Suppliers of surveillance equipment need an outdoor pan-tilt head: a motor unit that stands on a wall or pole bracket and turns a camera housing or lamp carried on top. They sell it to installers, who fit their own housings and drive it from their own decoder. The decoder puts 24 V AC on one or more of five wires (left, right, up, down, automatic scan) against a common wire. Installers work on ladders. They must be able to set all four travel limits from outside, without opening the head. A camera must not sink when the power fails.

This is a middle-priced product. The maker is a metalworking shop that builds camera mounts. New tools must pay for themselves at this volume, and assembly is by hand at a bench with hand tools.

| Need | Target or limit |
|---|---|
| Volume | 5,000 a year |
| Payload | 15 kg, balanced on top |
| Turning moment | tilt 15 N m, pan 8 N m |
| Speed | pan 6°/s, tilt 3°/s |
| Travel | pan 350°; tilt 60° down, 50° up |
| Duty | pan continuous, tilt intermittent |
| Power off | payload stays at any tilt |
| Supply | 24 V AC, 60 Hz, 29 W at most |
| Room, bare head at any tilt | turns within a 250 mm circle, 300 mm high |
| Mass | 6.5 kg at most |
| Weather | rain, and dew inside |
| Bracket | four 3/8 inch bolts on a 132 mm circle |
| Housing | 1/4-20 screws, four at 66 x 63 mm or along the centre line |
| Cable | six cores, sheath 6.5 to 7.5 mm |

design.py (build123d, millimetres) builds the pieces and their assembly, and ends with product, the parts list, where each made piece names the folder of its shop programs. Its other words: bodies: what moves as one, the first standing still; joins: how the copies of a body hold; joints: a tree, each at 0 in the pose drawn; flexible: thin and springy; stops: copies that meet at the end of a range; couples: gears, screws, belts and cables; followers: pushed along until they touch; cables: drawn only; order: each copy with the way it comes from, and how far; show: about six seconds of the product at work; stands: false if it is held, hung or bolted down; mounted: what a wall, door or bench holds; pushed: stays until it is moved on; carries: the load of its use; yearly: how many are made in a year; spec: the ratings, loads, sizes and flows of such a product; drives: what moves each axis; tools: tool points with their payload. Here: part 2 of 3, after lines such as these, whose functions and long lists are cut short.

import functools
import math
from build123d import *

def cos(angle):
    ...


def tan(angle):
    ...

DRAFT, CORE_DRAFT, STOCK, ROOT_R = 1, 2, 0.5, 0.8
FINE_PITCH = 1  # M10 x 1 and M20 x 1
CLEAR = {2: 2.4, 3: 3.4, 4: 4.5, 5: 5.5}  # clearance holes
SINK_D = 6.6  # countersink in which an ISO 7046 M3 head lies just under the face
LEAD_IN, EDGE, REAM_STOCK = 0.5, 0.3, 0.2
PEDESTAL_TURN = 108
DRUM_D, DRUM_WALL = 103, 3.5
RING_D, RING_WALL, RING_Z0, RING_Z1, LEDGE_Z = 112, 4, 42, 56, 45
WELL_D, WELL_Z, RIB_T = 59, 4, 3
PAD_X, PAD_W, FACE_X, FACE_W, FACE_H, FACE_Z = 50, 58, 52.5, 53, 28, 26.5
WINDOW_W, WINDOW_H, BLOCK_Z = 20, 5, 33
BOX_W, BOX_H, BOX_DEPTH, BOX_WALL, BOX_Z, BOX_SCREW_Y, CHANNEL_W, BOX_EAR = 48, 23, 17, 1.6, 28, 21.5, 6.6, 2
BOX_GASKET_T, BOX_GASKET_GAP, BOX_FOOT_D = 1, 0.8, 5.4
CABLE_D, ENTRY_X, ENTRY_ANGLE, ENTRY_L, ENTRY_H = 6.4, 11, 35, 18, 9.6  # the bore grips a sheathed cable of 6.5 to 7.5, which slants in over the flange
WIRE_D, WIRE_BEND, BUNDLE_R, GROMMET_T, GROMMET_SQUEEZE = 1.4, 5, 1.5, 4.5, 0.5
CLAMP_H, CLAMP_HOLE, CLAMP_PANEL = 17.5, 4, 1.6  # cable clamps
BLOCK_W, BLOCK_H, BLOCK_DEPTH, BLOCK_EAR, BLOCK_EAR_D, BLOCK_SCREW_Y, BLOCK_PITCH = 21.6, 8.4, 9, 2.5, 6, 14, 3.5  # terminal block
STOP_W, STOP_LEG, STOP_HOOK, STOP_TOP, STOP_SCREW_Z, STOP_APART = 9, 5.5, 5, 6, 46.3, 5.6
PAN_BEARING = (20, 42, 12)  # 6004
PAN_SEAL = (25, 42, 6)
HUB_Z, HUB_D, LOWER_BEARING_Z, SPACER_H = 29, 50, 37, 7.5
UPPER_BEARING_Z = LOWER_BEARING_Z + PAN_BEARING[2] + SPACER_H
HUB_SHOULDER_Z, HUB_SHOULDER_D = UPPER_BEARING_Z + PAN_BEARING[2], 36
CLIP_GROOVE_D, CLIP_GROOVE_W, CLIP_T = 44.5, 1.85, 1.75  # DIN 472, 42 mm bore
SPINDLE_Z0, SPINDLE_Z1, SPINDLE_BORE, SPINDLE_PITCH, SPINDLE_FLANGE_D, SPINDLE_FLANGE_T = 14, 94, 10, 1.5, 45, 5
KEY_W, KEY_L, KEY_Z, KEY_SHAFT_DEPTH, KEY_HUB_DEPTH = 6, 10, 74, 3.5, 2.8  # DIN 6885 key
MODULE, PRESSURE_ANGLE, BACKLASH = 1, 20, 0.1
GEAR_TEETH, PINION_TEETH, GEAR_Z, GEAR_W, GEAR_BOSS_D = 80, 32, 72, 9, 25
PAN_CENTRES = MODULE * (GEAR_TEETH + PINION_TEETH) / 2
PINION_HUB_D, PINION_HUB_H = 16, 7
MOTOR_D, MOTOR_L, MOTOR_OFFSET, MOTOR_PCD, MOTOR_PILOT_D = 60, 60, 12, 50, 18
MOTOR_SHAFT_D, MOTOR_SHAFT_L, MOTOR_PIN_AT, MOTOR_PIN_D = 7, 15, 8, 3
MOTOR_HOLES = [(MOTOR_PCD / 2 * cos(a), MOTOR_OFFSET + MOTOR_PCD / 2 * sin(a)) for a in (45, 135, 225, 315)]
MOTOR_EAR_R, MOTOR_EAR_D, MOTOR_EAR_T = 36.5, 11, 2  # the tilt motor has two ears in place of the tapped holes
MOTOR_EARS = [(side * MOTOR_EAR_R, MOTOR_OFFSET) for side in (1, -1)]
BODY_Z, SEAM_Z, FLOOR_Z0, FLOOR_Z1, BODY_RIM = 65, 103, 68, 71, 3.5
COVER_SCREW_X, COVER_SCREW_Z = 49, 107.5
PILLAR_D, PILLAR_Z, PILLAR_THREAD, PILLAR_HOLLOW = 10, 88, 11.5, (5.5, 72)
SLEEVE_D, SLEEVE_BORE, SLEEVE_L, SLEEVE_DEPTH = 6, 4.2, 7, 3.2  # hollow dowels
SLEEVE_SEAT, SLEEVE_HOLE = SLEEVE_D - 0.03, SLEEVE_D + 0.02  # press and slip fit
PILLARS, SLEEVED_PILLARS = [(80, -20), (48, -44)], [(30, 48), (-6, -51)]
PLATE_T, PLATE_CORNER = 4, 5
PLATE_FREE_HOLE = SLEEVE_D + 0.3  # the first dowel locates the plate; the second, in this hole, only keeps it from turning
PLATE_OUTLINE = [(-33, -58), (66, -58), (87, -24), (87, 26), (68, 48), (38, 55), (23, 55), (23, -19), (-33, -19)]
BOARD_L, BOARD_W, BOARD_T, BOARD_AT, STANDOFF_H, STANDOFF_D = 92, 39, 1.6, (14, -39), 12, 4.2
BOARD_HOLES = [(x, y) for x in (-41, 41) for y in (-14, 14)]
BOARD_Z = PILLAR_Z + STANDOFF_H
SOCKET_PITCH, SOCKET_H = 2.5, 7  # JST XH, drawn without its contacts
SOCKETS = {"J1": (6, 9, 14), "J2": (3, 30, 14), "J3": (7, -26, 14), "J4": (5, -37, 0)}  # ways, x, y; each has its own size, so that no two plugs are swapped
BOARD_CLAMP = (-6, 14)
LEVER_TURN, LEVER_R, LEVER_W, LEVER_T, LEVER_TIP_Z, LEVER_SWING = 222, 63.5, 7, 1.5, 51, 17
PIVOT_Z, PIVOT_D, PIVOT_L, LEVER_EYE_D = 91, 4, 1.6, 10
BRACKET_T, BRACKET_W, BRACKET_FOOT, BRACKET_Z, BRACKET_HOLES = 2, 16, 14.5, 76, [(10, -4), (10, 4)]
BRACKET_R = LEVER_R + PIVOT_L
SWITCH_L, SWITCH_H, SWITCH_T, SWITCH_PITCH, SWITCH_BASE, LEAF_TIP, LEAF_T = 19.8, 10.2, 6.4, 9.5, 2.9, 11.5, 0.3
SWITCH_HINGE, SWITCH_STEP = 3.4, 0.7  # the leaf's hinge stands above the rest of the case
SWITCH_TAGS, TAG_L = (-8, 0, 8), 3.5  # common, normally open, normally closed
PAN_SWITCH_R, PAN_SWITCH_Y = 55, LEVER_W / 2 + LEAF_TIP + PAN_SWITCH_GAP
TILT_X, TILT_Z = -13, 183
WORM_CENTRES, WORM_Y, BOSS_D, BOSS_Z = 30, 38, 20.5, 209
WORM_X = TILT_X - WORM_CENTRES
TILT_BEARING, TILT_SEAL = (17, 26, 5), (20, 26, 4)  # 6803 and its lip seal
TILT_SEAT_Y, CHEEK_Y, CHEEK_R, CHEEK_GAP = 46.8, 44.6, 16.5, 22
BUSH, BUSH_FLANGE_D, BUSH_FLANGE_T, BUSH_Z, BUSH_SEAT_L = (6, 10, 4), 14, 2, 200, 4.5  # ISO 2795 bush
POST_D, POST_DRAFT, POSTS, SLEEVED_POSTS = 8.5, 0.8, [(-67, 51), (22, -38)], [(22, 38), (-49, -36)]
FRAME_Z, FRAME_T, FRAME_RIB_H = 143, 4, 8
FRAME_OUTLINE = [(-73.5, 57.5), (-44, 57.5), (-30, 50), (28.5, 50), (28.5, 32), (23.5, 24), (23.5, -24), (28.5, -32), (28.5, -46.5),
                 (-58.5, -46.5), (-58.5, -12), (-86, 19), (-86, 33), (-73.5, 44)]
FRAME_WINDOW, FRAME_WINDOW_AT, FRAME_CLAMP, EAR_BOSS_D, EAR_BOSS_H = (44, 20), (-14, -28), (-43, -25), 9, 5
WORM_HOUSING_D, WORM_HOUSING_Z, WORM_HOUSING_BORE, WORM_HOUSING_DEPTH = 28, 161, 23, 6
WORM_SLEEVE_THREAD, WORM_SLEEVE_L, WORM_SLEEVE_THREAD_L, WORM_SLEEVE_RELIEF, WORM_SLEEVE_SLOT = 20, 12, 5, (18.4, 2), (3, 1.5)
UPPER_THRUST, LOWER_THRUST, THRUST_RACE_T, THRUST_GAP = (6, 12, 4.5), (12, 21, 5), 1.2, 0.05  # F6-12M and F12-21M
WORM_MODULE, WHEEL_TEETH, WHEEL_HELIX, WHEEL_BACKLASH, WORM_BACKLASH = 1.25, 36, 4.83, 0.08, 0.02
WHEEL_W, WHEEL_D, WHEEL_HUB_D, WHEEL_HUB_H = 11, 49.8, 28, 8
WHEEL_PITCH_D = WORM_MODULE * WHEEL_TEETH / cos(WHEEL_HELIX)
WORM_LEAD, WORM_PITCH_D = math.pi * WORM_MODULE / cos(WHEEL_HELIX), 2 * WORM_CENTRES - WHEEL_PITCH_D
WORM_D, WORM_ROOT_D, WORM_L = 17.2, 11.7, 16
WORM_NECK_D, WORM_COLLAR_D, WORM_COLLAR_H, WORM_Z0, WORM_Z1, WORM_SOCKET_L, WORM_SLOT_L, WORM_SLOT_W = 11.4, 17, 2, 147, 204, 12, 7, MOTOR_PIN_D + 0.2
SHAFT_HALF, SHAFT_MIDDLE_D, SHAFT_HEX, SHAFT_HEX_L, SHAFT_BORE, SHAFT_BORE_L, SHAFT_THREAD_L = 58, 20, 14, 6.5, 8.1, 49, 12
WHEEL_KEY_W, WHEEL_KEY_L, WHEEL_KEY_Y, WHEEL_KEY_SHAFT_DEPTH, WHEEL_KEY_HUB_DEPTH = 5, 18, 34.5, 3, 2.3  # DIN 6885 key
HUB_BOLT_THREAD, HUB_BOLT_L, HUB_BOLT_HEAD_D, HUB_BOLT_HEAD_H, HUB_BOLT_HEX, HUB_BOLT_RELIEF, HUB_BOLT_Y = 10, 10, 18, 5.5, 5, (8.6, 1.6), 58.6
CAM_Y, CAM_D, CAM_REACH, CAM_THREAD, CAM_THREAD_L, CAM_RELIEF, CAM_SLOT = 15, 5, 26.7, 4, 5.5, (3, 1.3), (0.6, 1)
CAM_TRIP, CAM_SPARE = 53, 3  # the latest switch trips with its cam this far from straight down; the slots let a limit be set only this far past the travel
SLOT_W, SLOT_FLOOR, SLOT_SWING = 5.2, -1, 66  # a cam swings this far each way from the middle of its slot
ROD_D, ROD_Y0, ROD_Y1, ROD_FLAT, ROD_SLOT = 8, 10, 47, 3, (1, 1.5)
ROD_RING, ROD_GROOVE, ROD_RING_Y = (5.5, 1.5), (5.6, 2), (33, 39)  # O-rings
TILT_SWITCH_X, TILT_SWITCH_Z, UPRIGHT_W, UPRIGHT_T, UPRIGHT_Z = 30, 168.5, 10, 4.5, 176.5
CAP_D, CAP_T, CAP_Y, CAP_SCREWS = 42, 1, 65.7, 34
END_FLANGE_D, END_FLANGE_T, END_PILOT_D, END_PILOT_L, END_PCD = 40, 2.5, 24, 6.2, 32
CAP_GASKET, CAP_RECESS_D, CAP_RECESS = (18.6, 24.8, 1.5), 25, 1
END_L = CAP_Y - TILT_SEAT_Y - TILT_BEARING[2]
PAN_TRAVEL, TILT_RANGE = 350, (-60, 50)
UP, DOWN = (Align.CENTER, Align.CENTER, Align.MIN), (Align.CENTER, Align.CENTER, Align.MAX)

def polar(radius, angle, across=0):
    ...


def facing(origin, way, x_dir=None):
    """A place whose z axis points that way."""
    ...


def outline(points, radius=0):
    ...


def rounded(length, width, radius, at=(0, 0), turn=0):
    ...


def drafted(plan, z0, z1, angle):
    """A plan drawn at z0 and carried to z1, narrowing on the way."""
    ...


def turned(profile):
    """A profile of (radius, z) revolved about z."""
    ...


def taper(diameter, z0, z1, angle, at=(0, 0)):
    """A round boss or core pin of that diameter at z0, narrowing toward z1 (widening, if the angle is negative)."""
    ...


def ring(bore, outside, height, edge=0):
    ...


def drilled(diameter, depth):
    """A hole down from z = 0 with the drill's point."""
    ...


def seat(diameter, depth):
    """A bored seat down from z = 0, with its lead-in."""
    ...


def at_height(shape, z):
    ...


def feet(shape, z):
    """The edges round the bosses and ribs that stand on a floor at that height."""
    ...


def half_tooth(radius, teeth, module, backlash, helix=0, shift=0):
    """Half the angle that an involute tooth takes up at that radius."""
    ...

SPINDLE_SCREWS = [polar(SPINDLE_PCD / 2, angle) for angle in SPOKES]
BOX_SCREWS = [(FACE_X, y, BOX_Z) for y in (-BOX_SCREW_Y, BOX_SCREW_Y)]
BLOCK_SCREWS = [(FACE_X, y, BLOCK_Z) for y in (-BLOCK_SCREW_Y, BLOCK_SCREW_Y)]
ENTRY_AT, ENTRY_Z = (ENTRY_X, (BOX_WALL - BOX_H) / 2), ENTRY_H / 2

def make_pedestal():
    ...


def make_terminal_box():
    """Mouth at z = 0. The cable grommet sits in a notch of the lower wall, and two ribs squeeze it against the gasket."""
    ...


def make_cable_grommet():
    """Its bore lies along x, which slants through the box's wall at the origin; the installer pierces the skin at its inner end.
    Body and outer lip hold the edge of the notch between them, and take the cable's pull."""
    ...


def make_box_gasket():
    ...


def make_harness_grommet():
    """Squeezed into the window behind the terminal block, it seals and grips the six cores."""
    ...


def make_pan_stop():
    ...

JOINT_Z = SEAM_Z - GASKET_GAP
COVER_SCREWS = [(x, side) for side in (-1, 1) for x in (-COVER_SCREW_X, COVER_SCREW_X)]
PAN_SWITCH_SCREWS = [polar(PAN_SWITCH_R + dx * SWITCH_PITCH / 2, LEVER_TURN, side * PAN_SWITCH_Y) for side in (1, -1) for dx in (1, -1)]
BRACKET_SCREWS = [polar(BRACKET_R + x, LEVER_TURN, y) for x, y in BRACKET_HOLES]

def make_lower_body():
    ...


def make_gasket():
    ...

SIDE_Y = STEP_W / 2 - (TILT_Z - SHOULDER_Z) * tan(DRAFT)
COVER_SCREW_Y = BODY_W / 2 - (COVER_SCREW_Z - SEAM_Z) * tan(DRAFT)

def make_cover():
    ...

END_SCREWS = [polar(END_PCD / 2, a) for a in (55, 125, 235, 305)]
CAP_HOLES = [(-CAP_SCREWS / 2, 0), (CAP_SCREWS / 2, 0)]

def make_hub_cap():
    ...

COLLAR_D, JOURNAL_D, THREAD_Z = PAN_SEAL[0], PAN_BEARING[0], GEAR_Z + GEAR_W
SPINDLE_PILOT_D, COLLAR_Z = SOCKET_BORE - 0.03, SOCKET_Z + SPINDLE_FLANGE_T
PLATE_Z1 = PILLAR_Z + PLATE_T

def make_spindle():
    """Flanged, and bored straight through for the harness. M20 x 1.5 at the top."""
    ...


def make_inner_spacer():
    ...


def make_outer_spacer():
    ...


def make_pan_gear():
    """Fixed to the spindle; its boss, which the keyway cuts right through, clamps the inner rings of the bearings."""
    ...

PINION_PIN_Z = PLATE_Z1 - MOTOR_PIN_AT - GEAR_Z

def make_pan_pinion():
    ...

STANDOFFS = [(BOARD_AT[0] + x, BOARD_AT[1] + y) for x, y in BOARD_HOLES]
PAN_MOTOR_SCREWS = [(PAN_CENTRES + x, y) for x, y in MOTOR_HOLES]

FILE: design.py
PLATE_HOLES = [(MOTOR_PILOT_D + 0.2, [(PAN_CENTRES, 0)]), (CLEAR[4], PAN_MOTOR_SCREWS + PILLARS), (SLEEVE_HOLE, SLEEVED_PILLARS[:1]), (PLATE_FREE_HOLE, SLEEVED_PILLARS[1:]),
               (STANDOFF_D, STANDOFFS)]


def make_motor_plate():
    with BuildPart() as plate:
        with BuildSketch():
            add(outline(PLATE_OUTLINE, PLATE_CORNER))
            for diameter, places in PLATE_HOLES:
                with Locations(*places):
                    Circle(diameter / 2, mode=Mode.SUBTRACT)
        extrude(amount=PLATE_T)
    return plate.part


def make_relay_board():
    with BuildPart() as board:
        with BuildSketch():
            Rectangle(BOARD_L, BOARD_W)
            with Locations(*BOARD_HOLES):
                Circle(1.6, mode=Mode.SUBTRACT)
            with Locations(BOARD_CLAMP):
                Circle(CLAMP_HOLE / 2, mode=Mode.SUBTRACT)
        extrude(amount=BOARD_T)
    return board.part


LEVER_L, LEVER_HOLE = PIVOT_Z - LEVER_TIP_Z, PIVOT_D + 0.2


def lever_plan():
    with BuildSketch() as plan:
        Circle(LEVER_EYE_D / 2)
        with Locations((0, -LEVER_L / 2)):
            Rectangle(LEVER_W, LEVER_L)
        fillet(plan.vertices().filter_by(lambda v: v.Y < -1), 1)
    return plan.sketch


def make_pan_lever():
    """It hangs from the hole at its origin, between the leaves of the two pan switches."""
    with BuildPart() as lever:
        with BuildSketch():
            add(lever_plan())
            Circle(LEVER_HOLE / 2, mode=Mode.SUBTRACT)
        extrude(amount=LEVER_T)
    return lever.part


BRACKET_PIVOT = PIVOT_Z - BRACKET_Z
BRACKET_H, BRACKET_CORNER = BRACKET_PIVOT + LEVER_EYE_D / 2, 3


def make_lever_bracket():
    t = BRACKET_T
    with BuildPart() as bracket:
        with BuildSketch(Plane.XZ) as section:
            add(outline([(0, 0), (BRACKET_FOOT, 0), (BRACKET_FOOT, t), (t, t), (t, BRACKET_H), (0, BRACKET_H)]))
            fillet(section.vertices().sort_by_distance((t, t))[0], t)
            fillet(section.vertices().sort_by_distance((0, 0))[0], 2 * t)
        extrude(amount=BRACKET_W / 2, both=True)
        fillet(bracket.edges().filter_by(Axis.Z).group_by(Axis.X)[-1] + bracket.edges().filter_by(Axis.X).group_by(Axis.Z)[-1], BRACKET_CORNER)
        with Locations(*BRACKET_HOLES):
            Cylinder(CLEAR[3] / 2, t, align=UP, mode=Mode.SUBTRACT)
        with Locations(facing((0, 0, BRACKET_PIVOT), (1, 0, 0))):
            Cylinder(1.5, t, align=UP, mode=Mode.SUBTRACT)
    return bracket.part


# ---- Tilt drive
FRAME_Z1 = FRAME_Z + FRAME_T
WORM_SLEEVE_Z = WORM_HOUSING_Z - WORM_SLEEVE_L
HOUSING_THREAD_Z, HOUSING_CORE_D, HOUSING_FLOOR_Z = WORM_SLEEVE_Z - 1.5 * FINE_PITCH, WORM_SLEEVE_THREAD - FINE_PITCH, FRAME_Z1 - 1
TILT_MOTOR_SCREWS = [(WORM_X + x, WORM_Y - y) for x, y in MOTOR_EARS]
FRAME_RIBS = [((WORM_X + 12, WORM_Y), (14, WORM_Y)), ((WORM_X, WORM_Y - 12), (WORM_X, -CAM_Y / 2 - 2)), ((TILT_X + TILT_SWITCH_X, WORM_Y - 7), (TILT_X + TILT_SWITCH_X, 7 - WORM_Y))]


def tilt_switch_seat(side):
    """On the drafted face of an upright: x up the face, y toward the shaft, z into the upright."""
    return Pos(TILT_X, 0, 0) * Rot(0, 0, 90 - 90 * side) * Pos(TILT_SWITCH_X, CAM_Y - SWITCH_T / 2, TILT_SWITCH_Z) * Rot(DRAFT, 0, 0) * facing((0, 0, 0), (0, -1, 0), (0, 0, 1))


@functools.cache
def tilt_frame_casting():
    worm = (WORM_X, WORM_Y)
    with BuildPart() as frame:
        add(drafted(outline(FRAME_OUTLINE, 6), FRAME_Z, FRAME_Z1, 3))
        add(taper(WORM_HOUSING_D, WORM_HOUSING_Z, FRAME_Z1, -1.5, worm))
        for a, b in FRAME_RIBS:
            middle, turn = ((a[0] + b[0]) / 2, (a[1] + b[1]) / 2), math.degrees(math.atan2(b[1] - a[1], b[0] - a[0]))
            add(drafted(rounded(math.dist(a, b), RIB_T + 0.4, 1.2, middle, turn), FRAME_Z1, FRAME_Z1 + FRAME_RIB_H, 3))
        for at in TILT_MOTOR_SCREWS:
            add(taper(EAR_BOSS_D, FRAME_Z1 + EAR_BOSS_H, FRAME_Z1, -3, at))
        for side in (1, -1):
            thick = UPRIGHT_T + 2 * (TILT_SWITCH_Z - FRAME_Z1) * tan(DRAFT)
            add(drafted(rounded(UPRIGHT_W, thick, 1.2, (TILT_X + side * TILT_SWITCH_X, side * (CAM_Y - SWITCH_T / 2 - UPRIGHT_T / 2))), FRAME_Z1, UPRIGHT_Z, DRAFT))
        fillet(feet(frame.part, FRAME_Z1), ROOT_R)
        add(drafted(rounded(*FRAME_WINDOW, 6, FRAME_WINDOW_AT), FRAME_Z1, FRAME_Z, 4), mode=Mode.SUBTRACT)
        top, step, pilot = WORM_HOUSING_BORE / 2 - 0.3, WORM_HOUSING_Z - WORM_HOUSING_DEPTH + STOCK, MOTOR_PILOT_D / 2 - 0.3
        add(Pos(worm) * turned([(0, WORM_HOUSING_Z), (top, WORM_HOUSING_Z), (top - 0.25, step), (pilot + 0.2, step), (pilot - 0.2, FRAME_Z), (0, FRAME_Z)]), mode=Mode.SUBTRACT)
        for at in POSTS:
            add(taper(CLEAR[4], FRAME_Z, FRAME_Z1, -3, at), mode=Mode.SUBTRACT)
        for diameter, z in ((CLAMP_HOLE, FRAME_Z), (2 * CLAMP_HOLE, FRAME_Z + CLAMP_PANEL)):
            add(taper(diameter, z, FRAME_Z1, -CORE_DRAFT, FRAME_CLAMP), mode=Mode.SUBTRACT)
    return frame.part


def make_tilt_frame():
    with BuildPart() as frame:
        add(tilt_frame_casting())
        with Locations((WORM_X, WORM_Y, WORM_HOUSING_Z)):
            add(seat(WORM_HOUSING_BORE, WORM_HOUSING_DEPTH), mode=Mode.SUBTRACT)
            for diameter, z in ((WORM_SLEEVE_THREAD, HOUSING_THREAD_Z), (HOUSING_CORE_D, HOUSING_FLOOR_Z), (MOTOR_PILOT_D, FRAME_Z)):
                Cylinder(diameter / 2, WORM_HOUSING_Z - z, align=DOWN, mode=Mode.SUBTRACT)
        with Locations(*((x, y, FRAME_Z) for x, y in TILT_MOTOR_SCREWS)):
            Cylinder(2, FRAME_T + EAR_BOSS_H, align=UP, mode=Mode.SUBTRACT)
        with Locations(*((x, y, FRAME_Z1) for x, y in SLEEVED_POSTS)):
            add(seat(SLEEVE_HOLE, FRAME_T), mode=Mode.SUBTRACT)
        with Locations(*(tilt_switch_seat(side) * Pos(end * SWITCH_PITCH / 2, 0, 0) for side in (1, -1) for end in (1, -1))):
            Cylinder(1, 2 * UPRIGHT_T + 2, mode=Mode.SUBTRACT)
    return frame.part


WORM_SHOULDER_Z, WORM_COLLAR_Z = BUSH_Z - BUSH_FLANGE_T - UPPER_THRUST[2], WORM_HOUSING_Z + LOWER_THRUST[2]
WORM_JOURNAL_D, WORM_FOOT_D = BUSH[0] - 0.04, LOWER_THRUST[0] - 0.04
WORM_GAP = WORM_LEAD / 2 + WORM_BACKLASH  # at the pitch line
WORM_GAP_FLOOR = WORM_GAP - (WORM_PITCH_D - WORM_ROOT_D) * tan(PRESSURE_ANGLE)


def worm_profile(stock=0):
    """Heights from the tilt axis; stock is left on the two journals."""
    foot, collar, neck, tip, journal = WORM_FOOT_D / 2 + stock, WORM_COLLAR_D / 2, WORM_NECK_D / 2, WORM_D / 2, WORM_JOURNAL_D / 2 + stock
    z0, z1, z2, z3 = (z - TILT_Z for z in (WORM_Z0, WORM_COLLAR_Z, WORM_SHOULDER_Z, WORM_Z1))
    return [(foot - LEAD_IN, z0), (foot, z0 + LEAD_IN), (foot, z1), (collar, z1), (collar, z1 + WORM_COLLAR_H), (neck, z1 + WORM_COLLAR_H), (neck, -WORM_L / 2), (tip, -WORM_L / 2),
            (tip, WORM_L / 2), (neck, WORM_L / 2), (neck, z2), (journal, z2), (journal, z3 - LEAD_IN), (journal - LEAD_IN, z3)]


def make_worm():
    """One right-hand start, case-hardened and polished. The slot in its foot takes the motor's cross pin."""
    profile = worm_profile()
    foot = profile[0][1]
    root, out = WORM_ROOT_D / 2, WORM_D / 2 + 0.3
    mouth = WORM_GAP_FLOOR / 2 + (out - root) * tan(PRESSURE_ANGLE)
    with BuildPart() as turn:
        with BuildSketch(Plane.XZ):
            add(outline([(root, -WORM_GAP_FLOOR / 2), (out, -mouth), (out, mouth), (root, WORM_GAP_FLOOR / 2)]))
        with BuildLine():
            Helix(WORM_LEAD, WORM_LEAD, WORM_PITCH_D / 2)
        sweep(is_frenet=True)
    with BuildPart() as worm:
        add(turned([(0, foot), *profile, (0, profile[-1][1])]))
        for k in range(-3, 3):
            add(Pos(0, 0, k * WORM_LEAD) * turn.part, mode=Mode.SUBTRACT)
        with Locations(facing((0, 0, foot), (0, 0, -1))):
            add(drilled(MOTOR_SHAFT_D + 0.1, WORM_SOCKET_L), mode=Mode.SUBTRACT)
            Box(WORM_COLLAR_D, WORM_SLOT_W, WORM_SLOT_L, align=DOWN, mode=Mode.SUBTRACT)
        with BuildSketch(Plane.YZ):  # lead-in
            add(outline([(-WORM_SLOT_W / 2 - 1, foot), (WORM_SLOT_W / 2 + 1, foot), (0, foot + WORM_SLOT_W / 2 + 1)]))
        extrude(amount=WORM_COLLAR_D, both=True, mode=Mode.SUBTRACT)
    return worm.part


def worm_sleeve_profiles():
    """Outside and inside, from the foot up."""
    thread, relief, guide, bore = WORM_SLEEVE_THREAD / 2, WORM_SLEEVE_RELIEF[0] / 2, WORM_HOUSING_BORE / 2 - 0.02, LOWER_THRUST[0] / 2
    neck, step, top = WORM_SLEEVE_THREAD_L + WORM_SLEEVE_RELIEF[1], WORM_SLEEVE_L / 2, WORM_SLEEVE_L
    return ([(thread - 0.7, 0), (thread, 0.7), (thread, WORM_SLEEVE_THREAD_L), (relief, WORM_SLEEVE_THREAD_L), (relief, neck), (guide - EDGE, neck), (guide, neck + EDGE), (guide, top)],
            [(bore + 0.5, 0), (bore + 0.5, step - 0.5), (bore, step), (bore, top)])


def make_worm_sleeve():
    """The worm's lower plain bearing and the seat of its thrust bearing. Before the motor goes on, it is screwed up from below until the worm has no end float."""
    outside, inside = worm_sleeve_profiles()
    with BuildPart() as sleeve:
        add(turned(outside + inside[::-1]))
        Box(WORM_HOUSING_BORE, *WORM_SLEEVE_SLOT, align=UP, mode=Mode.SUBTRACT)
    return sleeve.part


SHAFT_D, WHEEL_BORE = TILT_BEARING[0], TILT_BEARING[0] + 0.01
WHEEL_Y0 = WORM_Y - WHEEL_W / 2 - WHEEL_HUB_H
THROAT_R = WORM_PITCH_D / 2 - WORM_MODULE
WHEEL_WRAP, WHEEL_WRAP_HALF = 0.88, 4.3  # the teeth follow this share of the rise of the worm's pitch circle, this far to each side


def wheel_shift(z):
    """How far the gaps between the teeth move outward, that far from the middle, to follow the worm round."""
    return WHEEL_WRAP * (WORM_PITCH_D / 2 - math.sqrt(WORM_PITCH_D ** 2 / 4 - min(abs(z), WHEEL_WRAP_HALF) ** 2))


def wheel_profile():
    """The blank from the hub's end, before its throat is turned."""
    hub, rim, boss, half = WHEEL_HUB_D / 2, WHEEL_D / 2, SHAFT_MIDDLE_D / 2, WHEEL_W / 2
    z0, z1 = WHEEL_Y0 - WORM_Y, TILT_SEAT_Y - WORM_Y
    return [(hub - LEAD_IN, z0), (hub, z0 + LEAD_IN), (hub, -half), (rim, -half), (rim, half), (boss, half), (boss, z1 - LEAD_IN), (boss - LEAD_IN, z1)]


def make_worm_wheel():
    """Throated, with right-hand teeth about z = 0 that wrap the worm. The hub lies toward -z and has its keyway on +x."""
    profile = wheel_profile()
    with BuildPart() as gap:
        for k in range(-5, 6):
            z = k * (WHEEL_W / 2 + 0.05) / 5
            shift, twist = wheel_shift(z), math.degrees(z * tan(WHEEL_HELIX) / (WHEEL_PITCH_D / 2))
            root, out = WHEEL_PITCH_D / 2 - 1.25 * WORM_MODULE + shift, WHEEL_D / 2 + 0.2
            radii = (root, (root + out) / 2, out)
            halves = [180 / WHEEL_TEETH - half_tooth(r, WHEEL_TEETH, WORM_MODULE, WHEEL_BACKLASH, WHEEL_HELIX, shift) for r in radii]
            flanks = [[polar(r, twist + side * half) for r, half in zip(radii, halves)] for side in (1, -1)]
            with BuildSketch(Plane.XY.offset(z)):
                with BuildLine():
                    for flank in flanks:
                        ThreePointArc(*flank)
                    for end in (0, -1):
                        Line(flanks[0][end], flanks[1][end])
                make_face()
        loft()
    with BuildPart() as wheel:
        add(turned([(0, profile[0][1]), *profile, (0, profile[-1][1])]))
        Torus(WORM_CENTRES, THROAT_R, mode=Mode.SUBTRACT)
        for k in range(WHEEL_TEETH):
            add(Rot(0, 0, (k + 0.5) * 360 / WHEEL_TEETH) * gap.part, mode=Mode.SUBTRACT)
        with Locations(facing((0, 0, profile[0][1]), (0, 0, -1))):
            add(seat(WHEEL_BORE, WHEEL_D), mode=Mode.SUBTRACT)
        Box(SHAFT_D / 2 + WHEEL_KEY_HUB_DEPTH, WHEEL_KEY_W, WHEEL_D, align=(Align.MIN, Align.CENTER, Align.CENTER), mode=Mode.SUBTRACT)
    return wheel.part


SHAFT_FLATS, SHAFT_STUB_D, SHAFT_SHOULDER = SHAFT_HEX + 0.02, SHAFT_HEX - 0.02, SHAFT_HALF - SHAFT_HEX_L
SHAFT_CORE_D, SHAFT_CORE_L = HUB_BOLT_THREAD - FINE_PITCH, SHAFT_THREAD_L + 2 * FINE_PITCH
CAM_SET = {1: -CAM_TRIP - TILT_RANGE[0], -1: CAM_TRIP - TILT_RANGE[1]}  # each cam's turn from straight down
SLOT_TURN = {side: turn + side * (CAM_SPARE - SLOT_SWING) for side, turn in CAM_SET.items()}


def shaft_profile():
    """From the idle end to the hexagon."""
    stub, journal, middle, corners = SHAFT_STUB_D / 2, SHAFT_D / 2, SHAFT_MIDDLE_D / 2, SHAFT_D / 2 - EDGE
    return [(stub - LEAD_IN, -SHAFT_HALF), (stub, LEAD_IN - SHAFT_HALF), (stub, -SHAFT_SHOULDER), (journal - EDGE, -SHAFT_SHOULDER), (journal, EDGE - SHAFT_SHOULDER),
            (journal, -TILT_SEAT_Y), (middle - LEAD_IN, -TILT_SEAT_Y), (middle, LEAD_IN - TILT_SEAT_Y), (middle, WHEEL_Y0), (journal, WHEEL_Y0),
            (journal, SHAFT_SHOULDER - EDGE), (corners, SHAFT_SHOULDER), (corners, SHAFT_HALF - 1.4), (corners - 1.4, SHAFT_HALF)]


def make_tilt_shaft():
    """Along z, with the keyway on +x and the hexagon at +z. Each end is bored for a setting rod and tapped M10 x 1 for its hub bolt."""
    with BuildPart() as shaft:
        add(turned([(0, -SHAFT_HALF), *shaft_profile(), (0, SHAFT_HALF)]))
        with BuildSketch(Plane.XY.offset(SHAFT_SHOULDER)):
            Circle(SHAFT_D)
            RegularPolygon(SHAFT_FLATS / 2, 6, major_radius=False, rotation=30, mode=Mode.SUBTRACT)
        extrude(amount=SHAFT_HEX_L, mode=Mode.SUBTRACT)
        for side in (1, -1):
            with Locations(facing((0, 0, side * SHAFT_HALF), (0, 0, side))):
                add([drilled(SHAFT_BORE, SHAFT_BORE_L), drilled(SHAFT_CORE_D, SHAFT_CORE_L)], mode=Mode.SUBTRACT)
                Cylinder(HUB_BOLT_THREAD / 2, SHAFT_THREAD_L, align=DOWN, mode=Mode.SUBTRACT)
            with Locations(Rot(0, 0, SLOT_TURN[side]) * Pos(SLOT_FLOOR, 0, side * CAM_Y)):
                Box(SHAFT_D, 2 * SHAFT_D, SLOT_W, align=(Align.MIN, Align.CENTER, Align.CENTER), mode=Mode.SUBTRACT)
        with BuildSketch(Plane.YZ.offset(SHAFT_D / 2 - WHEEL_KEY_SHAFT_DEPTH)):
            with Locations((0, WHEEL_KEY_Y)):
                SlotOverall(WHEEL_KEY_L, WHEEL_KEY_W, rotation=90)
        extrude(amount=WHEEL_KEY_W, mode=Mode.SUBTRACT)
    return shaft.part


END_NOSE_D, END_BORE_D, END_BORE_L = TILT_SEAL[0], HUB_BOLT_HEAD_D + 0.4, CAP_Y - HUB_BOLT_Y


def end_hub_profile():
    flange, pilot, nose, step = END_FLANGE_D / 2, END_PILOT_D / 2 - 0.02, END_NOSE_D / 2, -END_FLANGE_T - END_PILOT_L
    return [(nose - 0.4, -END_L), (nose, -END_L + 0.8), (nose, step), (pilot - LEAD_IN, step), (pilot, step + LEAD_IN), (pilot, -END_FLANGE_T), (flange, -END_FLANGE_T), (flange, 0)]


def make_idle_hub():
    """Outer face at z = 0. Its nose carries the seal's lip, and the hub bolt clamps it on the bearing's inner ring."""
    with BuildPart() as hub:
        add(turned([(0, -END_L), *end_hub_profile(), (0, 0)]))
        add(facing((0, 0, -END_L), (0, 0, -1)) * seat(SHAFT_HEX, END_L), mode=Mode.SUBTRACT)
        for diameter, depth in ((END_BORE_D, END_BORE_L), (CAP_RECESS_D, CAP_RECESS)):
            Cylinder(diameter / 2, depth, align=DOWN, mode=Mode.SUBTRACT)
        with Locations(*END_SCREWS):
            CounterSinkHole(CLEAR[3] / 2, SINK_D / 2, END_FLANGE_T, 90)
        with Locations(*CAP_HOLES):
            Hole(CLEAR[3] / 2, END_FLANGE_T)
    return hub.part


def make_end_hub():
    """The idle hub, broached. It is drawn tight onto the shaft's hexagon and alone drives the platform, so the two hubs need not be in phase."""
    with BuildPart() as hub:
        add(make_idle_hub())
        with BuildSketch():
            RegularPolygon(SHAFT_HEX / 2, 6, major_radius=False)
        extrude(amount=-END_L, mode=Mode.SUBTRACT)
    return hub.part


def hub_bolt_profile():
    thread, relief, head = HUB_BOLT_THREAD / 2, HUB_BOLT_RELIEF[0] / 2, HUB_BOLT_HEAD_D / 2
    return [(thread - 0.7, -HUB_BOLT_L), (thread, 0.7 - HUB_BOLT_L), (thread, -HUB_BOLT_RELIEF[1]), (relief, -HUB_BOLT_RELIEF[1]), (relief, 0), (head, 0),
            (head, HUB_BOLT_HEAD_H - LEAD_IN), (head - LEAD_IN, HUB_BOLT_HEAD_H)]

def make_hub_bolt():
    """M10 x 1, tightened to 10 N m: it clamps hub, bearing and wheel against the shaft's shoulder.
    The hexagon goes right through, so that a screwdriver reaches the setting rod."""
    with BuildPart() as bolt:
        add(turned([(0, -HUB_BOLT_L), *hub_bolt_profile(), (0, HUB_BOLT_HEAD_H)]))
        with BuildSketch():
            RegularPolygon(HUB_BOLT_HEX / 2, 6, major_radius=False)
        extrude(amount=HUB_BOLT_L, both=True, mode=Mode.SUBTRACT)
    return bolt.part


def make_cap_gasket():
    """It keeps rain out of the hollow shaft."""
    with BuildPart() as gasket:
        add(ring(*CAP_GASKET))
    return gasket.part


def make_setting_rod():
    """A screwdriver turns it and its cam from behind the hub cap. Two O-rings hold it with 0.08 N m against the switch's 0.01. z counts from the middle of the shaft."""
    with BuildPart() as rod:
        with Locations((0, 0, ROD_Y0)):
            Cylinder(ROD_D / 2, ROD_Y1 - ROD_Y0, align=UP)
        chamfer(rod.edges().filter_by(GeomType.CIRCLE), LEAD_IN)
        for y in ROD_RING_Y:
            add(Pos(0, 0, y - ROD_GROOVE[1] / 2) * ring(ROD_GROOVE[0], ROD_D + 1, ROD_GROOVE[1]), mode=Mode.SUBTRACT)
        with Locations((ROD_FLAT, 0, CAM_Y)):
            Box(ROD_D, ROD_D, CAM_D + 1, align=(Align.MIN, Align.CENTER, Align.CENTER), mode=Mode.SUBTRACT)
            Cylinder(CAM_THREAD / 2, 2 * ROD_D, rotation=(0, 90, 0), mode=Mode.SUBTRACT)
        with Locations((0, 0, ROD_Y1)):
            Box(ROD_SLOT[0], ROD_D, ROD_SLOT[1], align=DOWN, mode=Mode.SUBTRACT)
    return rod.part


CAM_L = CAM_REACH - ROD_FLAT


def cam_profile():
    thread, relief, pin = CAM_THREAD / 2, CAM_RELIEF[0] / 2, CAM_D / 2
    return [(thread - LEAD_IN, -CAM_THREAD_L), (thread, LEAD_IN - CAM_THREAD_L), (thread, -CAM_RELIEF[1]), (relief, -CAM_RELIEF[1]), (relief, 0), (pin, 0), (pin, CAM_L - pin)]


def make_cam():
    """A domed finger, screwed through the shaft's slot down onto the flat of its setting rod."""
    with BuildPart() as cam:
        add(turned([(0, -CAM_THREAD_L), *cam_profile(), (0, CAM_L - CAM_D / 2)]))
        with Locations((0, 0, CAM_L - CAM_D / 2)):
            Sphere(CAM_D / 2)
        with Locations((0, 0, CAM_L)):
            Box(CAM_D, *CAM_SLOT, align=DOWN, mode=Mode.SUBTRACT)
    return cam.part


# ---- Bought parts
PAN_HEADS = {2: (4, 1.6), 3: (5.6, 2.4), 4: (8, 3.1)}  # ISO 7045


def shank(size, length):
    tip = 0.12 * size
    return [(0, -length), (size / 2 - tip, -length), (size / 2, -length + tip)]


def cross_recess(size, top):
    with BuildPart() as recess:
        for turn in (0, 90):
            with BuildSketch(Plane.XZ.rotated((0, 0, turn))):
                add(outline([(-0.52 * size, top), (-0.12 * size, top - 0.52 * size), (0.12 * size, top - 0.52 * size), (0.52 * size, top)]))
            extrude(amount=0.11 * size, both=True)
    return recess.part


def make_pan_screw(size, length):
    head, high = PAN_HEADS[size]
    with BuildPart() as screw:
        add(turned([*shank(size, length), (size / 2, 0), (head / 2, 0), (head / 2, high), (0, high)]))
        fillet(at_height(screw.part, high), 0.55 * high)
        add(cross_recess(size, high), mode=Mode.SUBTRACT)
    return screw.part


SUNK_HEAD_D, SUNK_HEAD_H = 5.5, 1.65  # ISO 7046 M3
SUNK_BELOW = (SINK_D - SUNK_HEAD_D) / 2 - (SUNK_HEAD_H - (SUNK_HEAD_D - 3) / 2)


def make_sunk_screw(length):
    with BuildPart() as screw:
        add(turned([*shank(3, length), (1.5, -SUNK_HEAD_H), (SUNK_HEAD_D / 2, (SUNK_HEAD_D - 3) / 2 - SUNK_HEAD_H), (SUNK_HEAD_D / 2, 0), (0, 0)]))
        add(cross_recess(3, 0), mode=Mode.SUBTRACT)
    return screw.part


def make_socket_screw(size, length):
    """ISO 4762."""
    head = 0.75 * size + 0.5
    with BuildPart() as screw:
        add(turned([*shank(size, length), (size / 2, 0), (head, 0), (head, size - 0.4), (head - 0.35, size), (0, size)]))
        with BuildSketch(Plane.XY.offset(size)):
            RegularPolygon((size - 1) / 2, 6, major_radius=False)
        extrude(amount=-0.55 * size, mode=Mode.SUBTRACT)
    return screw.part


def make_pivot_screw():
    """DIN 923 M3; z = 0 is the shoulder's end."""
    with BuildPart() as screw:
        add(turned([*shank(3, 4.5), (1.5, 0), (PIVOT_D / 2, 0), (PIVOT_D / 2, PIVOT_L), (3.5, PIVOT_L), (3.5, PIVOT_L + 1.8), (0, PIVOT_L + 1.8)]))
        with Locations((0, 0, PIVOT_L + 1.8)):
            Box(8, 0.8, 0.9, align=DOWN, mode=Mode.SUBTRACT)
    return screw.part


def make_nut(size, flats, height):
    with BuildPart() as nut:
        with BuildSketch():
            RegularPolygon(flats / 2, 6, major_radius=False)
        extrude(amount=height)
        corner = flats / 2 / cos(30) + 0.1
        edge = (corner - flats / 2) * tan(30)
        add(turned([(size / 2, 0), (flats / 2 - 0.1, 0), (corner, edge), (corner, height - edge), (flats / 2 - 0.1, height), (size / 2, height)]), mode=Mode.INTERSECT)
    return nut.part


def make_pin(diameter, length):
    r, edge = diameter / 2, diameter / 10
    return turned([(0, 0), (r - edge, 0), (r, edge), (r, length - edge), (r - edge, length), (0, length)])


def make_spring_pin(diameter, length):
    with BuildPart() as pin:
        add(ring(0.6 * diameter, diameter, length, EDGE))
        Box(diameter, 0.2, length, align=(Align.MIN, Align.CENTER, Align.MIN), mode=Mode.SUBTRACT)
    return pin.part


def make_bearing(bore, outside, width):
    """Inner and outer ring of a sealed, greased bearing, without its balls"""
    split_d = bore + 0.32 * (outside - bore)
    return ring(bore, split_d, width), ring(split_d + 0.1, outside, width, 0.3)


def make_thrust_bearing(bore, outside, height):
    """Shaft washer with its balls, and housing washer above it."""
    return ring(bore, outside - 0.2, height - THRUST_RACE_T - THRUST_GAP), Pos(0, 0, height - THRUST_RACE_T) * ring(bore + 0.2, outside, THRUST_RACE_T)


def make_o_ring(bore, section):
    with BuildPart() as seal:
        Torus((bore + section) / 2, section / 2)
    return seal.part


def make_seal(bore, outside, width):
    """Closed side at z = 0."""
    a, b = bore / 2, outside / 2
    return turned([(a + 0.5, 0), (b, 0), (b, width - 0.3), (b - 0.3, width), (b - 0.9, width), (b - 0.9, 1), (a + 1.2, 1), (a + 1.2, 0.8 * width), (a, 0.8 * width), (a, 0.5 * width)])


def make_circlip():
    with BuildPart() as clip:
        add(ring(HUB_SHOULDER_D + 1, CLIP_GROOVE_D, CLIP_T))
        Box(CLIP_GROOVE_D, 9, CLIP_T, align=(Align.MIN, Align.CENTER, Align.MIN), mode=Mode.SUBTRACT)
    return clip.part


def make_key(width, length):
    with BuildPart() as key:
        with BuildSketch(Plane.YZ):
            SlotOverall(length, width, rotation=90)
        extrude(amount=width)
    return key.part


def make_bush(bore, outside, length, flange, thick):
    """Flanged; the flange lies below z = 0."""
    a, b = bore / 2, outside / 2
    return turned([(a, -thick), (flange / 2, -thick), (flange / 2, 0), (b, 0), (b, length - 0.3), (b - 0.3, length), (a, length)])


def make_cable_clamp():
    """It stands on z = 0, with its ring along x and its split barb behind the panel. The ring's lock is left out"""
    bore, stem, barb = 2 * BUNDLE_R + WIRE_D, CLAMP_HOLE / 2 - 0.1, -CLAMP_PANEL - 0.05
    with BuildPart() as clamp:
        add(turned([(0, -5.5), (1.2, -5.5), (stem + 0.5, barb), (stem, barb), (stem, 0), (4, 0), (4, 1), (1.4, 2), (1.4, CLAMP_H), (0, CLAMP_H)]))
        Box(1.4, 2 * CLAMP_HOLE, 6, align=DOWN, mode=Mode.SUBTRACT)
        with Locations(facing((0, 0, CLAMP_H), (1, 0, 0))):
            Cylinder(bore / 2 + 1.2, 3)
            Cylinder(bore / 2, 3, mode=Mode.SUBTRACT)
    return clamp.part


MOTOR_LEAD_Z, MOTOR_LEAD_R, MOTOR_THREAD_L = -45, MOTOR_D / 2 + 2, 8
PAN_LEAD, TILT_LEAD = (Pos(0, MOTOR_OFFSET) * facing((*polar(MOTOR_LEAD_R, angle), MOTOR_LEAD_Z), (*polar(1, angle), 0)) for angle in (0, 90))


def motor_case(lead):
    """Gearbox face at z = 0, with the offset shaft on the origin."""
    r = MOTOR_D / 2
    with BuildPart() as case:
        add(Pos(0, MOTOR_OFFSET) * turned([(0, 0), (r - 0.5, 0), (r, -0.5), (r, -24), (r - 0.5, -24.5), (r, -25), (r, 2 - MOTOR_L), (r - 2, -MOTOR_L), (0, -MOTOR_L)]))
        add(ring(MOTOR_SHAFT_D, MOTOR_PILOT_D - 0.04, 2, 0.3))
        with Locations(lead):
            Cylinder(4, 4, align=DOWN)
        Cylinder(MOTOR_SHAFT_D / 2, 12, align=DOWN, mode=Mode.SUBTRACT)
    return case.part


def make_pan_motor():
    with BuildPart() as motor:
        add(motor_case(PAN_LEAD))
        with Locations(*MOTOR_HOLES):
            Cylinder(2, MOTOR_THREAD_L, align=DOWN, mode=Mode.SUBTRACT)
    return motor.part


def make_tilt_motor():
    with BuildPart() as motor:
        add(motor_case(TILT_LEAD))
        with BuildSketch():
            for x, y in MOTOR_EARS:
                with Locations((x - math.copysign(MOTOR_EAR_D / 2, x), y)):
                    SlotCenterToCenter(MOTOR_EAR_D, MOTOR_EAR_D)
                with Locations((x, y)):
                    Circle(CLEAR[4] / 2, mode=Mode.SUBTRACT)
        extrude(amount=-MOTOR_EAR_T)
    return motor.part


def make_motor_shaft():
    with BuildPart() as shaft:
        with Locations((0, 0, MOTOR_SHAFT_L)):
            Cylinder(MOTOR_SHAFT_D / 2 - 0.015, MOTOR_SHAFT_L + 11.9, align=DOWN)
        chamfer(shaft.edges().group_by(Axis.Z)[-1], LEAD_IN)
        with Locations((0, 0, MOTOR_PIN_AT)):
            Cylinder(MOTOR_PIN_D / 2, MOTOR_SHAFT_D + 1, rotation=(0, 90, 0), mode=Mode.SUBTRACT)
    return shaft.part


SWITCH_TOP, LEAF_ROOT, LEAF_SWING = SWITCH_H - SWITCH_BASE, 1 - SWITCH_L / 2, 13.5


def make_switch():
    """Subminiature microswitch; its two holes lie on x, its leaf toward +y."""
    with BuildPart() as switch:
        with BuildSketch():
            with Locations((0, SWITCH_H / 2 - SWITCH_BASE)):
                Rectangle(SWITCH_L, SWITCH_H)
            with Locations((SWITCH_HINGE, SWITCH_TOP)):
                Rectangle(SWITCH_L, 2 * SWITCH_STEP, mode=Mode.SUBTRACT)
            with GridLocations(SWITCH_PITCH, 0, 2, 1):
                Circle(CLEAR[2] / 2, mode=Mode.SUBTRACT)
        extrude(amount=SWITCH_T)
        with Locations((LEAF_ROOT + LEAF_T / 2, SWITCH_TOP, SWITCH_T / 2)):
            Box(1.2, 2, 3.7, mode=Mode.SUBTRACT)
        with Locations(*((x, -SWITCH_BASE - TAG_L / 2, SWITCH_T / 2) for x in SWITCH_TAGS)):
            Box(2, TAG_L, 0.5)
    return switch.part


def make_switch_leaf():
    root, tip, knee = LEAF_ROOT, SWITCH_L / 2, SWITCH_TOP + 1
    with BuildPart() as leaf:
        with BuildSketch(Plane.XY.offset(SWITCH_T / 2)):
            add(outline([(root, SWITCH_TOP - 0.95), (root + LEAF_T, SWITCH_TOP - 0.95), (root + LEAF_T, knee - LEAF_T), (tip, LEAF_TIP - LEAF_T), (tip, LEAF_TIP), (root, knee)]))
        extrude(amount=1.8, both=True)
    return leaf.part


PLUG_TOP = SOCKET_H + 2.8


def make_socket(ways):
    length = (ways + 1) * SOCKET_PITCH
    with BuildPart() as socket:
        Box(length, 5.8, SOCKET_H, align=UP)
        with Locations((0, 0, 2)):
            Box(length - 1.6, 4.2, SOCKET_H, align=UP, mode=Mode.SUBTRACT)
        with Locations((0, -2.5, 3)):
            Box(2, 2, SOCKET_H, align=UP, mode=Mode.SUBTRACT)  # keyway
    return socket.part


def make_plug(ways):
    with BuildPart() as plug:
        with Locations((0, 0, 2)):
            Box((ways + 1) * SOCKET_PITCH - 1.7, 4.1, PLUG_TOP - 2, align=UP)
        with Locations((0, -2.3, 3.5)):
            Box(1.9, 1, PLUG_TOP - 3.5, align=UP)
    return plug.part


def make_terminal_block():
    """Feed-through, six ways; its back lies on z = 0. The cores enter from below and are clamped from the front. Contacts and clamp screws are left out"""
    with BuildPart() as block:
        Box(BLOCK_W, BLOCK_H, BLOCK_DEPTH, align=UP)
        with BuildSketch():
            SlotCenterToCenter(2 * BLOCK_SCREW_Y, BLOCK_EAR_D)
            with GridLocations(2 * BLOCK_SCREW_Y, 0, 2, 1):
                Circle(CLEAR[3] / 2, mode=Mode.SUBTRACT)
        extrude(amount=BLOCK_EAR)
        with GridLocations(BLOCK_PITCH, 0, 6, 1):
            with Locations((0, -BLOCK_H / 2, BLOCK_DEPTH / 2)):
                Box(2.2, BLOCK_H, 2.6, mode=Mode.SUBTRACT)
            with Locations((0, 0, BLOCK_DEPTH)):
                Hole(1.4, 1.5)
    return block.part


# ---- Where things stand
FOOT, AXLE, LEVER = Rot(0, 0, PEDESTAL_TURN), Pos(TILT_X, 0, TILT_Z), Rot(0, 0, LEVER_TURN)
OUT, LEVER_OUT = (*polar(1, PEDESTAL_TURN), 0), (*polar(1, LEVER_TURN), 0)
SIDES = (1, -1)
PINION_TURN = 180 / PINION_TEETH
PAN_SWITCHES = [LEVER * Pos(PAN_SWITCH_R, -PAN_SWITCH_Y, FLOOR_Z1), LEVER * Pos(PAN_SWITCH_R, PAN_SWITCH_Y, FLOOR_Z1 + SWITCH_T) * Rot(180, 0, 0)]
TILT_SWITCHES = [tilt_switch_seat(side) * Pos(0, 0, -SWITCH_T) for side in SIDES]
PAN_MOTOR, TILT_MOTOR = Pos(PAN_CENTRES, 0, PLATE_Z1) * Rot(0, 180, 0), Pos(WORM_X, WORM_Y, FRAME_Z) * Rot(0, 0, 180)
SOCKET_AT = {name: (BOARD_AT[0] + x, BOARD_AT[1] + y, BOARD_Z + BOARD_T) for name, (ways, x, y) in SOCKETS.items()}
CLAMPS = [Pos(BOARD_AT) * Pos(*BOARD_CLAMP, BOARD_Z + BOARD_T), Pos(*FRAME_CLAMP, FRAME_Z) * Rot(180, 0, 0)]
TERMINALS, BOX = (FOOT * facing((FACE_X, 0, z), (1, 0, 0), (0, 1, 0)) for z in (BLOCK_Z, BOX_Z))


def on_axle(y, side):
    """On the tilt axis, z outward on that side and x straight down."""
    return AXLE * facing((0, side * y, 0), (0, side, 0), (0, 0, -1))


def on_leg(side):
    return AXLE * facing((0, side * CAP_Y, 0), (0, side, 0), (1, 0, 0))


def on_cam(side):
    return AXLE * Rot(0, CAM_SET[side], 0) * facing((0, 0, 0), (0, side, 0), (0, 0, -1))


def from_below(x, y, z):
    return facing((x, y, z), (0, 0, -1))


# ---- Wiring
def wire(colour, corners, bodies=None):
    """A 0.33 mm2 core along these corners, bent round at each."""
    points, through = [Vector(p) for p in corners], []
    bodies = bodies or ["head"] * len(points)
    ways = [(b - a).normalized() for a, b in zip(points, points[1:])]
    through.append([bodies[0], points[0], ways[0]])
    for body, corner, before, after in zip(bodies[1:], points[1:], ways, ways[1:]):
        reach = WIRE_BEND * tan(before.get_angle(after) / 2)
        through += [[body, corner - before * reach, before], [body, corner + after * reach, after]] if reach > 0.1 else [[body, corner, after]]
    through.append([bodies[-1], points[-1], ways[-1]])
    return {"d": WIRE_D, "finish": f"{colour} plastic", "through": [[body, [round(v, 2) for v in at], [round(v, 3) for v in way]] for body, at, way in through]}


def into_plug(name, pin, height):
    x, y, z = SOCKET_AT[name]
    x += (pin - (SOCKETS[name][0] + 1) / 2) * SOCKET_PITCH
    return [(x, y, height), (x, y, z + PLUG_TOP)]


def spot(place, x, y, z):
    return tuple((place * Pos(x, y, z)).position)


def wiring():
    """The harness twists along the spindle's bore, between the harness grommet and the clamp on the board. The tilt leads hang from the clamp under the frame."""
    wires, tag = [], 1 - SWITCH_BASE - TAG_L
    _, clamp_y, clamp_z = spot(CLAMPS[0], 0, 0, CLAMP_H)
    low = WELL_Z + 2.5 * BUNDLE_R
    for pin, (colour, angle) in enumerate(zip(("red", "black", "white", "green", "yellow", "blue"), (180, 240, 120, 300, 60, 0)), 1):
        (y, z), across = polar(BUNDLE_R, angle), (pin - 3.5) * BLOCK_PITCH
        inside = [(FACE_X, across, BLOCK_Z), (DRUM_D / 2 - 11, across, BLOCK_Z), (WELL_D / 2 - 2, y, low + z), (z, y, low + z), (z, y, LOWER_BEARING_Z)]
        (x, y, _), (_, plug) = spot(FOOT, z, y, 0), into_plug("J1", pin, clamp_z)
        above_board = [(x, y, SPINDLE_Z1 + 8), (x, y, clamp_z + y), (x, clamp_y + x, clamp_z + y), (plug[0], clamp_y + x, clamp_z + y), plug]
        wires.append(wire(colour, [*(spot(FOOT, *p) for p in inside), *above_board], ["base"] * 5 + ["head"] * 5))

    def looped(pin, lead):
        """From the frame's window through the clamp and round a loop over the board, which lets the cover lift 70 mm with its plug in."""
        x, y, z = spot(CLAMPS[1] * Pos(0, 0, CLAMP_H), 0, *polar(BUNDLE_R * (pin < 7), 60 * pin))
        drop, turn, far = x + 14 + FRAME_Z - CLAMP_H - z, x - 14 + FRAME_CLAMP[1] - y, 2 * FRAME_CLAMP[1] - 26 - y
        socket, plug = into_plug("J3", pin, z)
        return [*lead(drop, y), (drop, y, z), (turn, y, z), (turn, far, z), (socket[0], far, z), socket, plug]

    for pin, colour in enumerate(("black", "red", "blue"), 1):
        k = 2 * (pin - 2)
        x, y, z = spot(PAN_MOTOR * PAN_LEAD, 0, 0, 0)
        wires.append(wire(colour, [(x, y, z + k), (x - 9, y, z + k), (x - 9, -5, z - 4 + k), *into_plug("J2", pin, z - 8 + k)]))
        x, y, z = spot(TILT_MOTOR * TILT_LEAD, 0, 0, 0)
        wires.append(wire(colour, looped(pin, lambda u, v: [(x + k, y, z), (x + k, y - 7, z), (u, y - 7 + k, z + 12), (u, v, z + 17)])))
    for pin, along in enumerate(SWITCH_TAGS, 1):
        x, y, z = spot(PAN_SWITCHES[0], along, tag, SWITCH_T / 2 + 0.25)
        wires.append(wire("blue", [(x, y, z), (x, y, clamp_z + pin - 3.5), *into_plug("J4", pin, clamp_z + pin - 3.5)]))
    for n, along in enumerate(SWITCH_TAGS[::2]):  # only the left limit switch uses its normally open contact
        x, y, z = spot(PAN_SWITCHES[1], along, tag, SWITCH_T / 2 - 0.25)
        wires.append(wire("yellow", [(x, y, z), (x, y, z + 7), (-37, y, PILLAR_Z - 3), (-37, y, clamp_z - 2 * n), *into_plug("J4", 4 + n, clamp_z - 2 * n)]))
        x, y, z = spot(TILT_SWITCHES[1], along, tag, SWITCH_T / 2 - 0.25)
        wires.append(wire("green", looped(4 + n, lambda u, v: [(x, y, z), (x, v, z), (u, v, z)])))
        x, y, z = spot(TILT_SWITCHES[0], along, tag - 1, SWITCH_T / 2)
        wires.append(wire("white", looped(6 + n, lambda u, v: [(x, y, z), (x + 6, y, z), (x + 6, v, FRAME_Z + 15 + 2 * n), (u, v, FRAME_Z + 15 + 2 * n)])))
    return wires


if __name__ == "__main__":
    m2x10, m3x6, m3x8, m4x8, m4x14 = (make_pan_screw(*size) for size in ((2, 10), (3, 6), (3, 8), (4, 8), (4, 14)))
    sunk, m4x10 = make_sunk_screw(8), make_socket_screw(4, 10)
    pan_inner, pan_outer = make_bearing(*PAN_BEARING)
    tilt_inner, tilt_outer = make_bearing(*TILT_BEARING)
    (upper_turning, upper_fixed), (lower_turning, lower_fixed) = make_thrust_bearing(*UPPER_THRUST), make_thrust_bearing(*LOWER_THRUST)
    stop, cap, cap_gasket, bolt, rod, cam = make_pan_stop(), make_hub_cap(), make_cap_gasket(), make_hub_bolt(), make_setting_rod(), make_cam()
    switch, leaf, motor_shaft, clamp, m5x14 = make_switch(), make_switch_leaf(), make_motor_shaft(), make_cable_clamp(), make_socket_screw(5, 14)
    sleeve, standoff, tilt_seal, o_ring = ring(SLEEVE_BORE, SLEEVE_D, SLEEVE_L, 0.3), ring(3, STANDOFF_D, STANDOFF_H), make_seal(*TILT_SEAL), make_o_ring(*ROD_RING)
    cable_bush = make_bush(SPINDLE_BORE - 2, SPINDLE_BORE, 6, 13, 1.5)
    stops = [FOOT * Rot(0, 0, side * STOP_APART) for side in SIDES]
    pinion = Pos(PAN_CENTRES, 0, GEAR_Z) * Rot(0, 0, PINION_TURN)
    bracket = LEVER * Pos(BRACKET_R, 0, BRACKET_Z)
    assembly = Compound(children=[
        FOOT * make_pedestal(),  # Pedestal-1
        FOOT * make_spindle(),  # Spindle-1
        *[FOOT * Pos(x, y, COLLAR_Z) * m5x14 for x, y in SPINDLE_SCREWS],  # Spindle screw
        TERMINALS * make_terminal_block(),  # Terminal block-1
        TERMINALS * make_harness_grommet(),  # Harness grommet-1
        *[FOOT * facing(at, (1, 0, 0)) * Pos(0, 0, BLOCK_EAR) * m3x8 for at in BLOCK_SCREWS],  # Block screw
        BOX * make_box_gasket(),  # Box gasket-1
        BOX * Pos(0, 0, BOX_GASKET_GAP) * make_terminal_box(),  # Terminal box-1
        BOX * Pos(*ENTRY_AT, BOX_GASKET_GAP) * Rot(0, 0, -ENTRY_ANGLE) * make_cable_grommet(),  # Cable grommet-1
        *[FOOT * facing(at, (1, 0, 0)) * Pos(0, 0, BOX_GASKET_GAP + BOX_EAR) * m3x8 for at in BOX_SCREWS],  # Box screw
        *[place * Rot(90, 0, 0) * stop for place in stops],  # Pan stop
        *[place * facing((RING_D / 2 - (STOP_SCREW_Z - RING_Z0 - 1.5) * tan(DRAFT) + 8, 0, STOP_SCREW_Z), (1, 0, 0)) * m4x8 for place in stops],  # Stop screw
        *[Pos(0, 0, z) * pan_inner for z in (LOWER_BEARING_Z, UPPER_BEARING_Z)],  # Pan bearing inner ring
        *[Pos(0, 0, z) * pan_outer for z in (LOWER_BEARING_Z, UPPER_BEARING_Z)],  # Pan bearing outer ring
        Pos(0, 0, UPPER_BEARING_Z - SPACER_H) * make_inner_spacer(),  # Inner spacer-1
        Pos(0, 0, UPPER_BEARING_Z - SPACER_H) * make_outer_spacer(),  # Outer spacer-1
        Pos(0, 0, LOWER_BEARING_Z - CLIP_T) * make_circlip(),  # Circlip-1
        Pos(0, 0, HUB_Z) * make_seal(*PAN_SEAL),  # Pan seal-1
        FOOT * Pos(JOURNAL_D / 2 - KEY_SHAFT_DEPTH, 0, KEY_Z) * make_key(KEY_W, KEY_L),  # Key-1
        FOOT * Pos(0, 0, GEAR_Z) * make_pan_gear(),  # Pan gear-1
        Pos(0, 0, THREAD_Z) * ring(JOURNAL_D + 0.2, 28, 2),  # Spindle washer-1
        Pos(0, 0, THREAD_Z + 2) * make_nut(JOURNAL_D, 30, 10),  # Spindle nut-1
        from_below(0, 0, SPINDLE_Z1) * cable_bush,  # Top grommet-1
        Pos(0, 0, SPINDLE_Z0) * cable_bush,  # Entry grommet-1
        Location() * make_lower_body(),  # Lower body-1
        *[place * switch for place in PAN_SWITCHES + TILT_SWITCHES],  # Limit switch
        *[place * leaf for place in PAN_SWITCHES + TILT_SWITCHES],  # Switch leaf
        *[Pos(x, y, FLOOR_Z1 + SWITCH_T) * m2x10 for x, y in PAN_SWITCH_SCREWS],  # Switch screw
        *[place * from_below(end * SWITCH_PITCH / 2, 0, 0) * m2x10 for place in TILT_SWITCHES for end in SIDES],  # Switch screw
        bracket * make_lever_bracket(),  # Lever bracket-1
        *[Pos(x, y, BRACKET_Z + BRACKET_T) * m3x8 for x, y in BRACKET_SCREWS],  # Bracket screw
        LEVER * facing((LEVER_R + (PIVOT_L - LEVER_T) / 2, 0, PIVOT_Z), (1, 0, 0), (0, 1, 0)) * make_pan_lever(),  # Pan lever-1
        LEVER * facing((BRACKET_R, 0, PIVOT_Z), (-1, 0, 0)) * make_pivot_screw(),  # Pivot screw-1
        LEVER * facing((BRACKET_R + BRACKET_T, 0, PIVOT_Z), (1, 0, 0)) * make_nut(3, 5.5, 1.5),  # Pivot nut-1
        *[Pos(x, y, PILLAR_Z - SLEEVE_DEPTH) * sleeve for x, y in SLEEVED_PILLARS],  # Dowel sleeve
        *[from_below(x, y, FRAME_Z1 + SLEEVE_DEPTH) * sleeve for x, y in SLEEVED_POSTS],  # Dowel sleeve
        Pos(0, 0, PILLAR_Z) * make_motor_plate(),  # Motor plate-1
        *[Pos(x, y, PLATE_Z1) * m4x10 for x, y in PILLARS],  # Short screw
        *[from_below(x, y, FRAME_Z) * m4x10 for x, y in POSTS],  # Short screw
        *[Pos(x, y, PLATE_Z1) * m4x14 for x, y in SLEEVED_PILLARS],  # Long screw
        *[from_below(x, y, FRAME_Z) * m4x14 for x, y in SLEEVED_POSTS],  # Long screw
        PAN_MOTOR * make_pan_motor(),  # Pan motor-1
        pinion * from_below(0, 0, PLATE_Z1 - GEAR_Z) * motor_shaft,  # Pan motor shaft-1
        *[from_below(x, y, PILLAR_Z) * m4x10 for x, y in PAN_MOTOR_SCREWS],  # Motor screw
        *[from_below(x, y, FRAME_Z - MOTOR_EAR_T) * m4x10 for x, y in TILT_MOTOR_SCREWS],  # Motor screw
        pinion * make_pan_pinion(),  # Pan pinion-1
        pinion * facing((-PINION_HUB_D / 2, 0, PINION_PIN_Z), (1, 0, 0)) * make_pin(MOTOR_PIN_D, PINION_HUB_D),  # Pinion pin-1
        *[Pos(x, y, PILLAR_Z) * standoff for x, y in STANDOFFS],  # Standoff
        Pos(*BOARD_AT, BOARD_Z) * make_relay_board(),  # Relay board-1
        *[Pos(x, y, BOARD_Z + BOARD_T) * m3x6 for x, y in STANDOFFS],  # Board screw
        Pos(SOCKET_AT["J1"]) * make_socket(6),  # Harness socket-1
        Pos(SOCKET_AT["J1"]) * make_plug(6),  # Harness plug-1
        Pos(SOCKET_AT["J2"]) * make_socket(3),  # Lead socket-1
        Pos(SOCKET_AT["J2"]) * make_plug(3),  # Lead plug-1
        Pos(SOCKET_AT["J3"]) * make_socket(7),  # Tilt socket-1
        Pos(SOCKET_AT["J3"]) * make_plug(7),  # Tilt plug-1
        Pos(SOCKET_AT["J4"]) * make_socket(5),  # Limit socket-1
        Pos(SOCKET_AT["J4"]) * make_plug(5),  # Limit plug-1
        *[place * clamp for place in CLAMPS],  # Cable clamp
        Pos(0, 0, JOINT_Z) * make_gasket(),  # Gasket-1
        Location() * make_cover(),  # Cover-1
        *[facing((x, side * (COVER_SCREW_Y - SUNK_BELOW), COVER_SCREW_Z), (0, side, 0)) * sunk for x, side in COVER_SCREWS],  # Cover screw
        Pos(WORM_X, WORM_Y, BUSH_Z) * make_bush(*BUSH, BUSH_FLANGE_D, BUSH_FLANGE_T),  # Worm bush-1
        Pos(WORM_X, WORM_Y, WORM_SHOULDER_Z) * upper_turning,  # Thrust bearing shaft washer-1
        Pos(WORM_X, WORM_Y, WORM_SHOULDER_Z) * upper_fixed,  # Thrust bearing housing washer-1
        *[on_axle(TILT_SEAT_Y, side) * tilt_inner for side in SIDES],  # Tilt bearing inner ring
        *[on_axle(TILT_SEAT_Y, side) * tilt_outer for side in SIDES],  # Tilt bearing outer ring
        *[on_axle(SIDE_Y - 0.1, side) * Rot(180, 0, 0) * tilt_seal for side in SIDES],  # Tilt seal
        Location() * make_tilt_frame(),  # Tilt frame-1
        Pos(WORM_X, WORM_Y, WORM_SLEEVE_Z) * make_worm_sleeve(),  # Worm sleeve-1
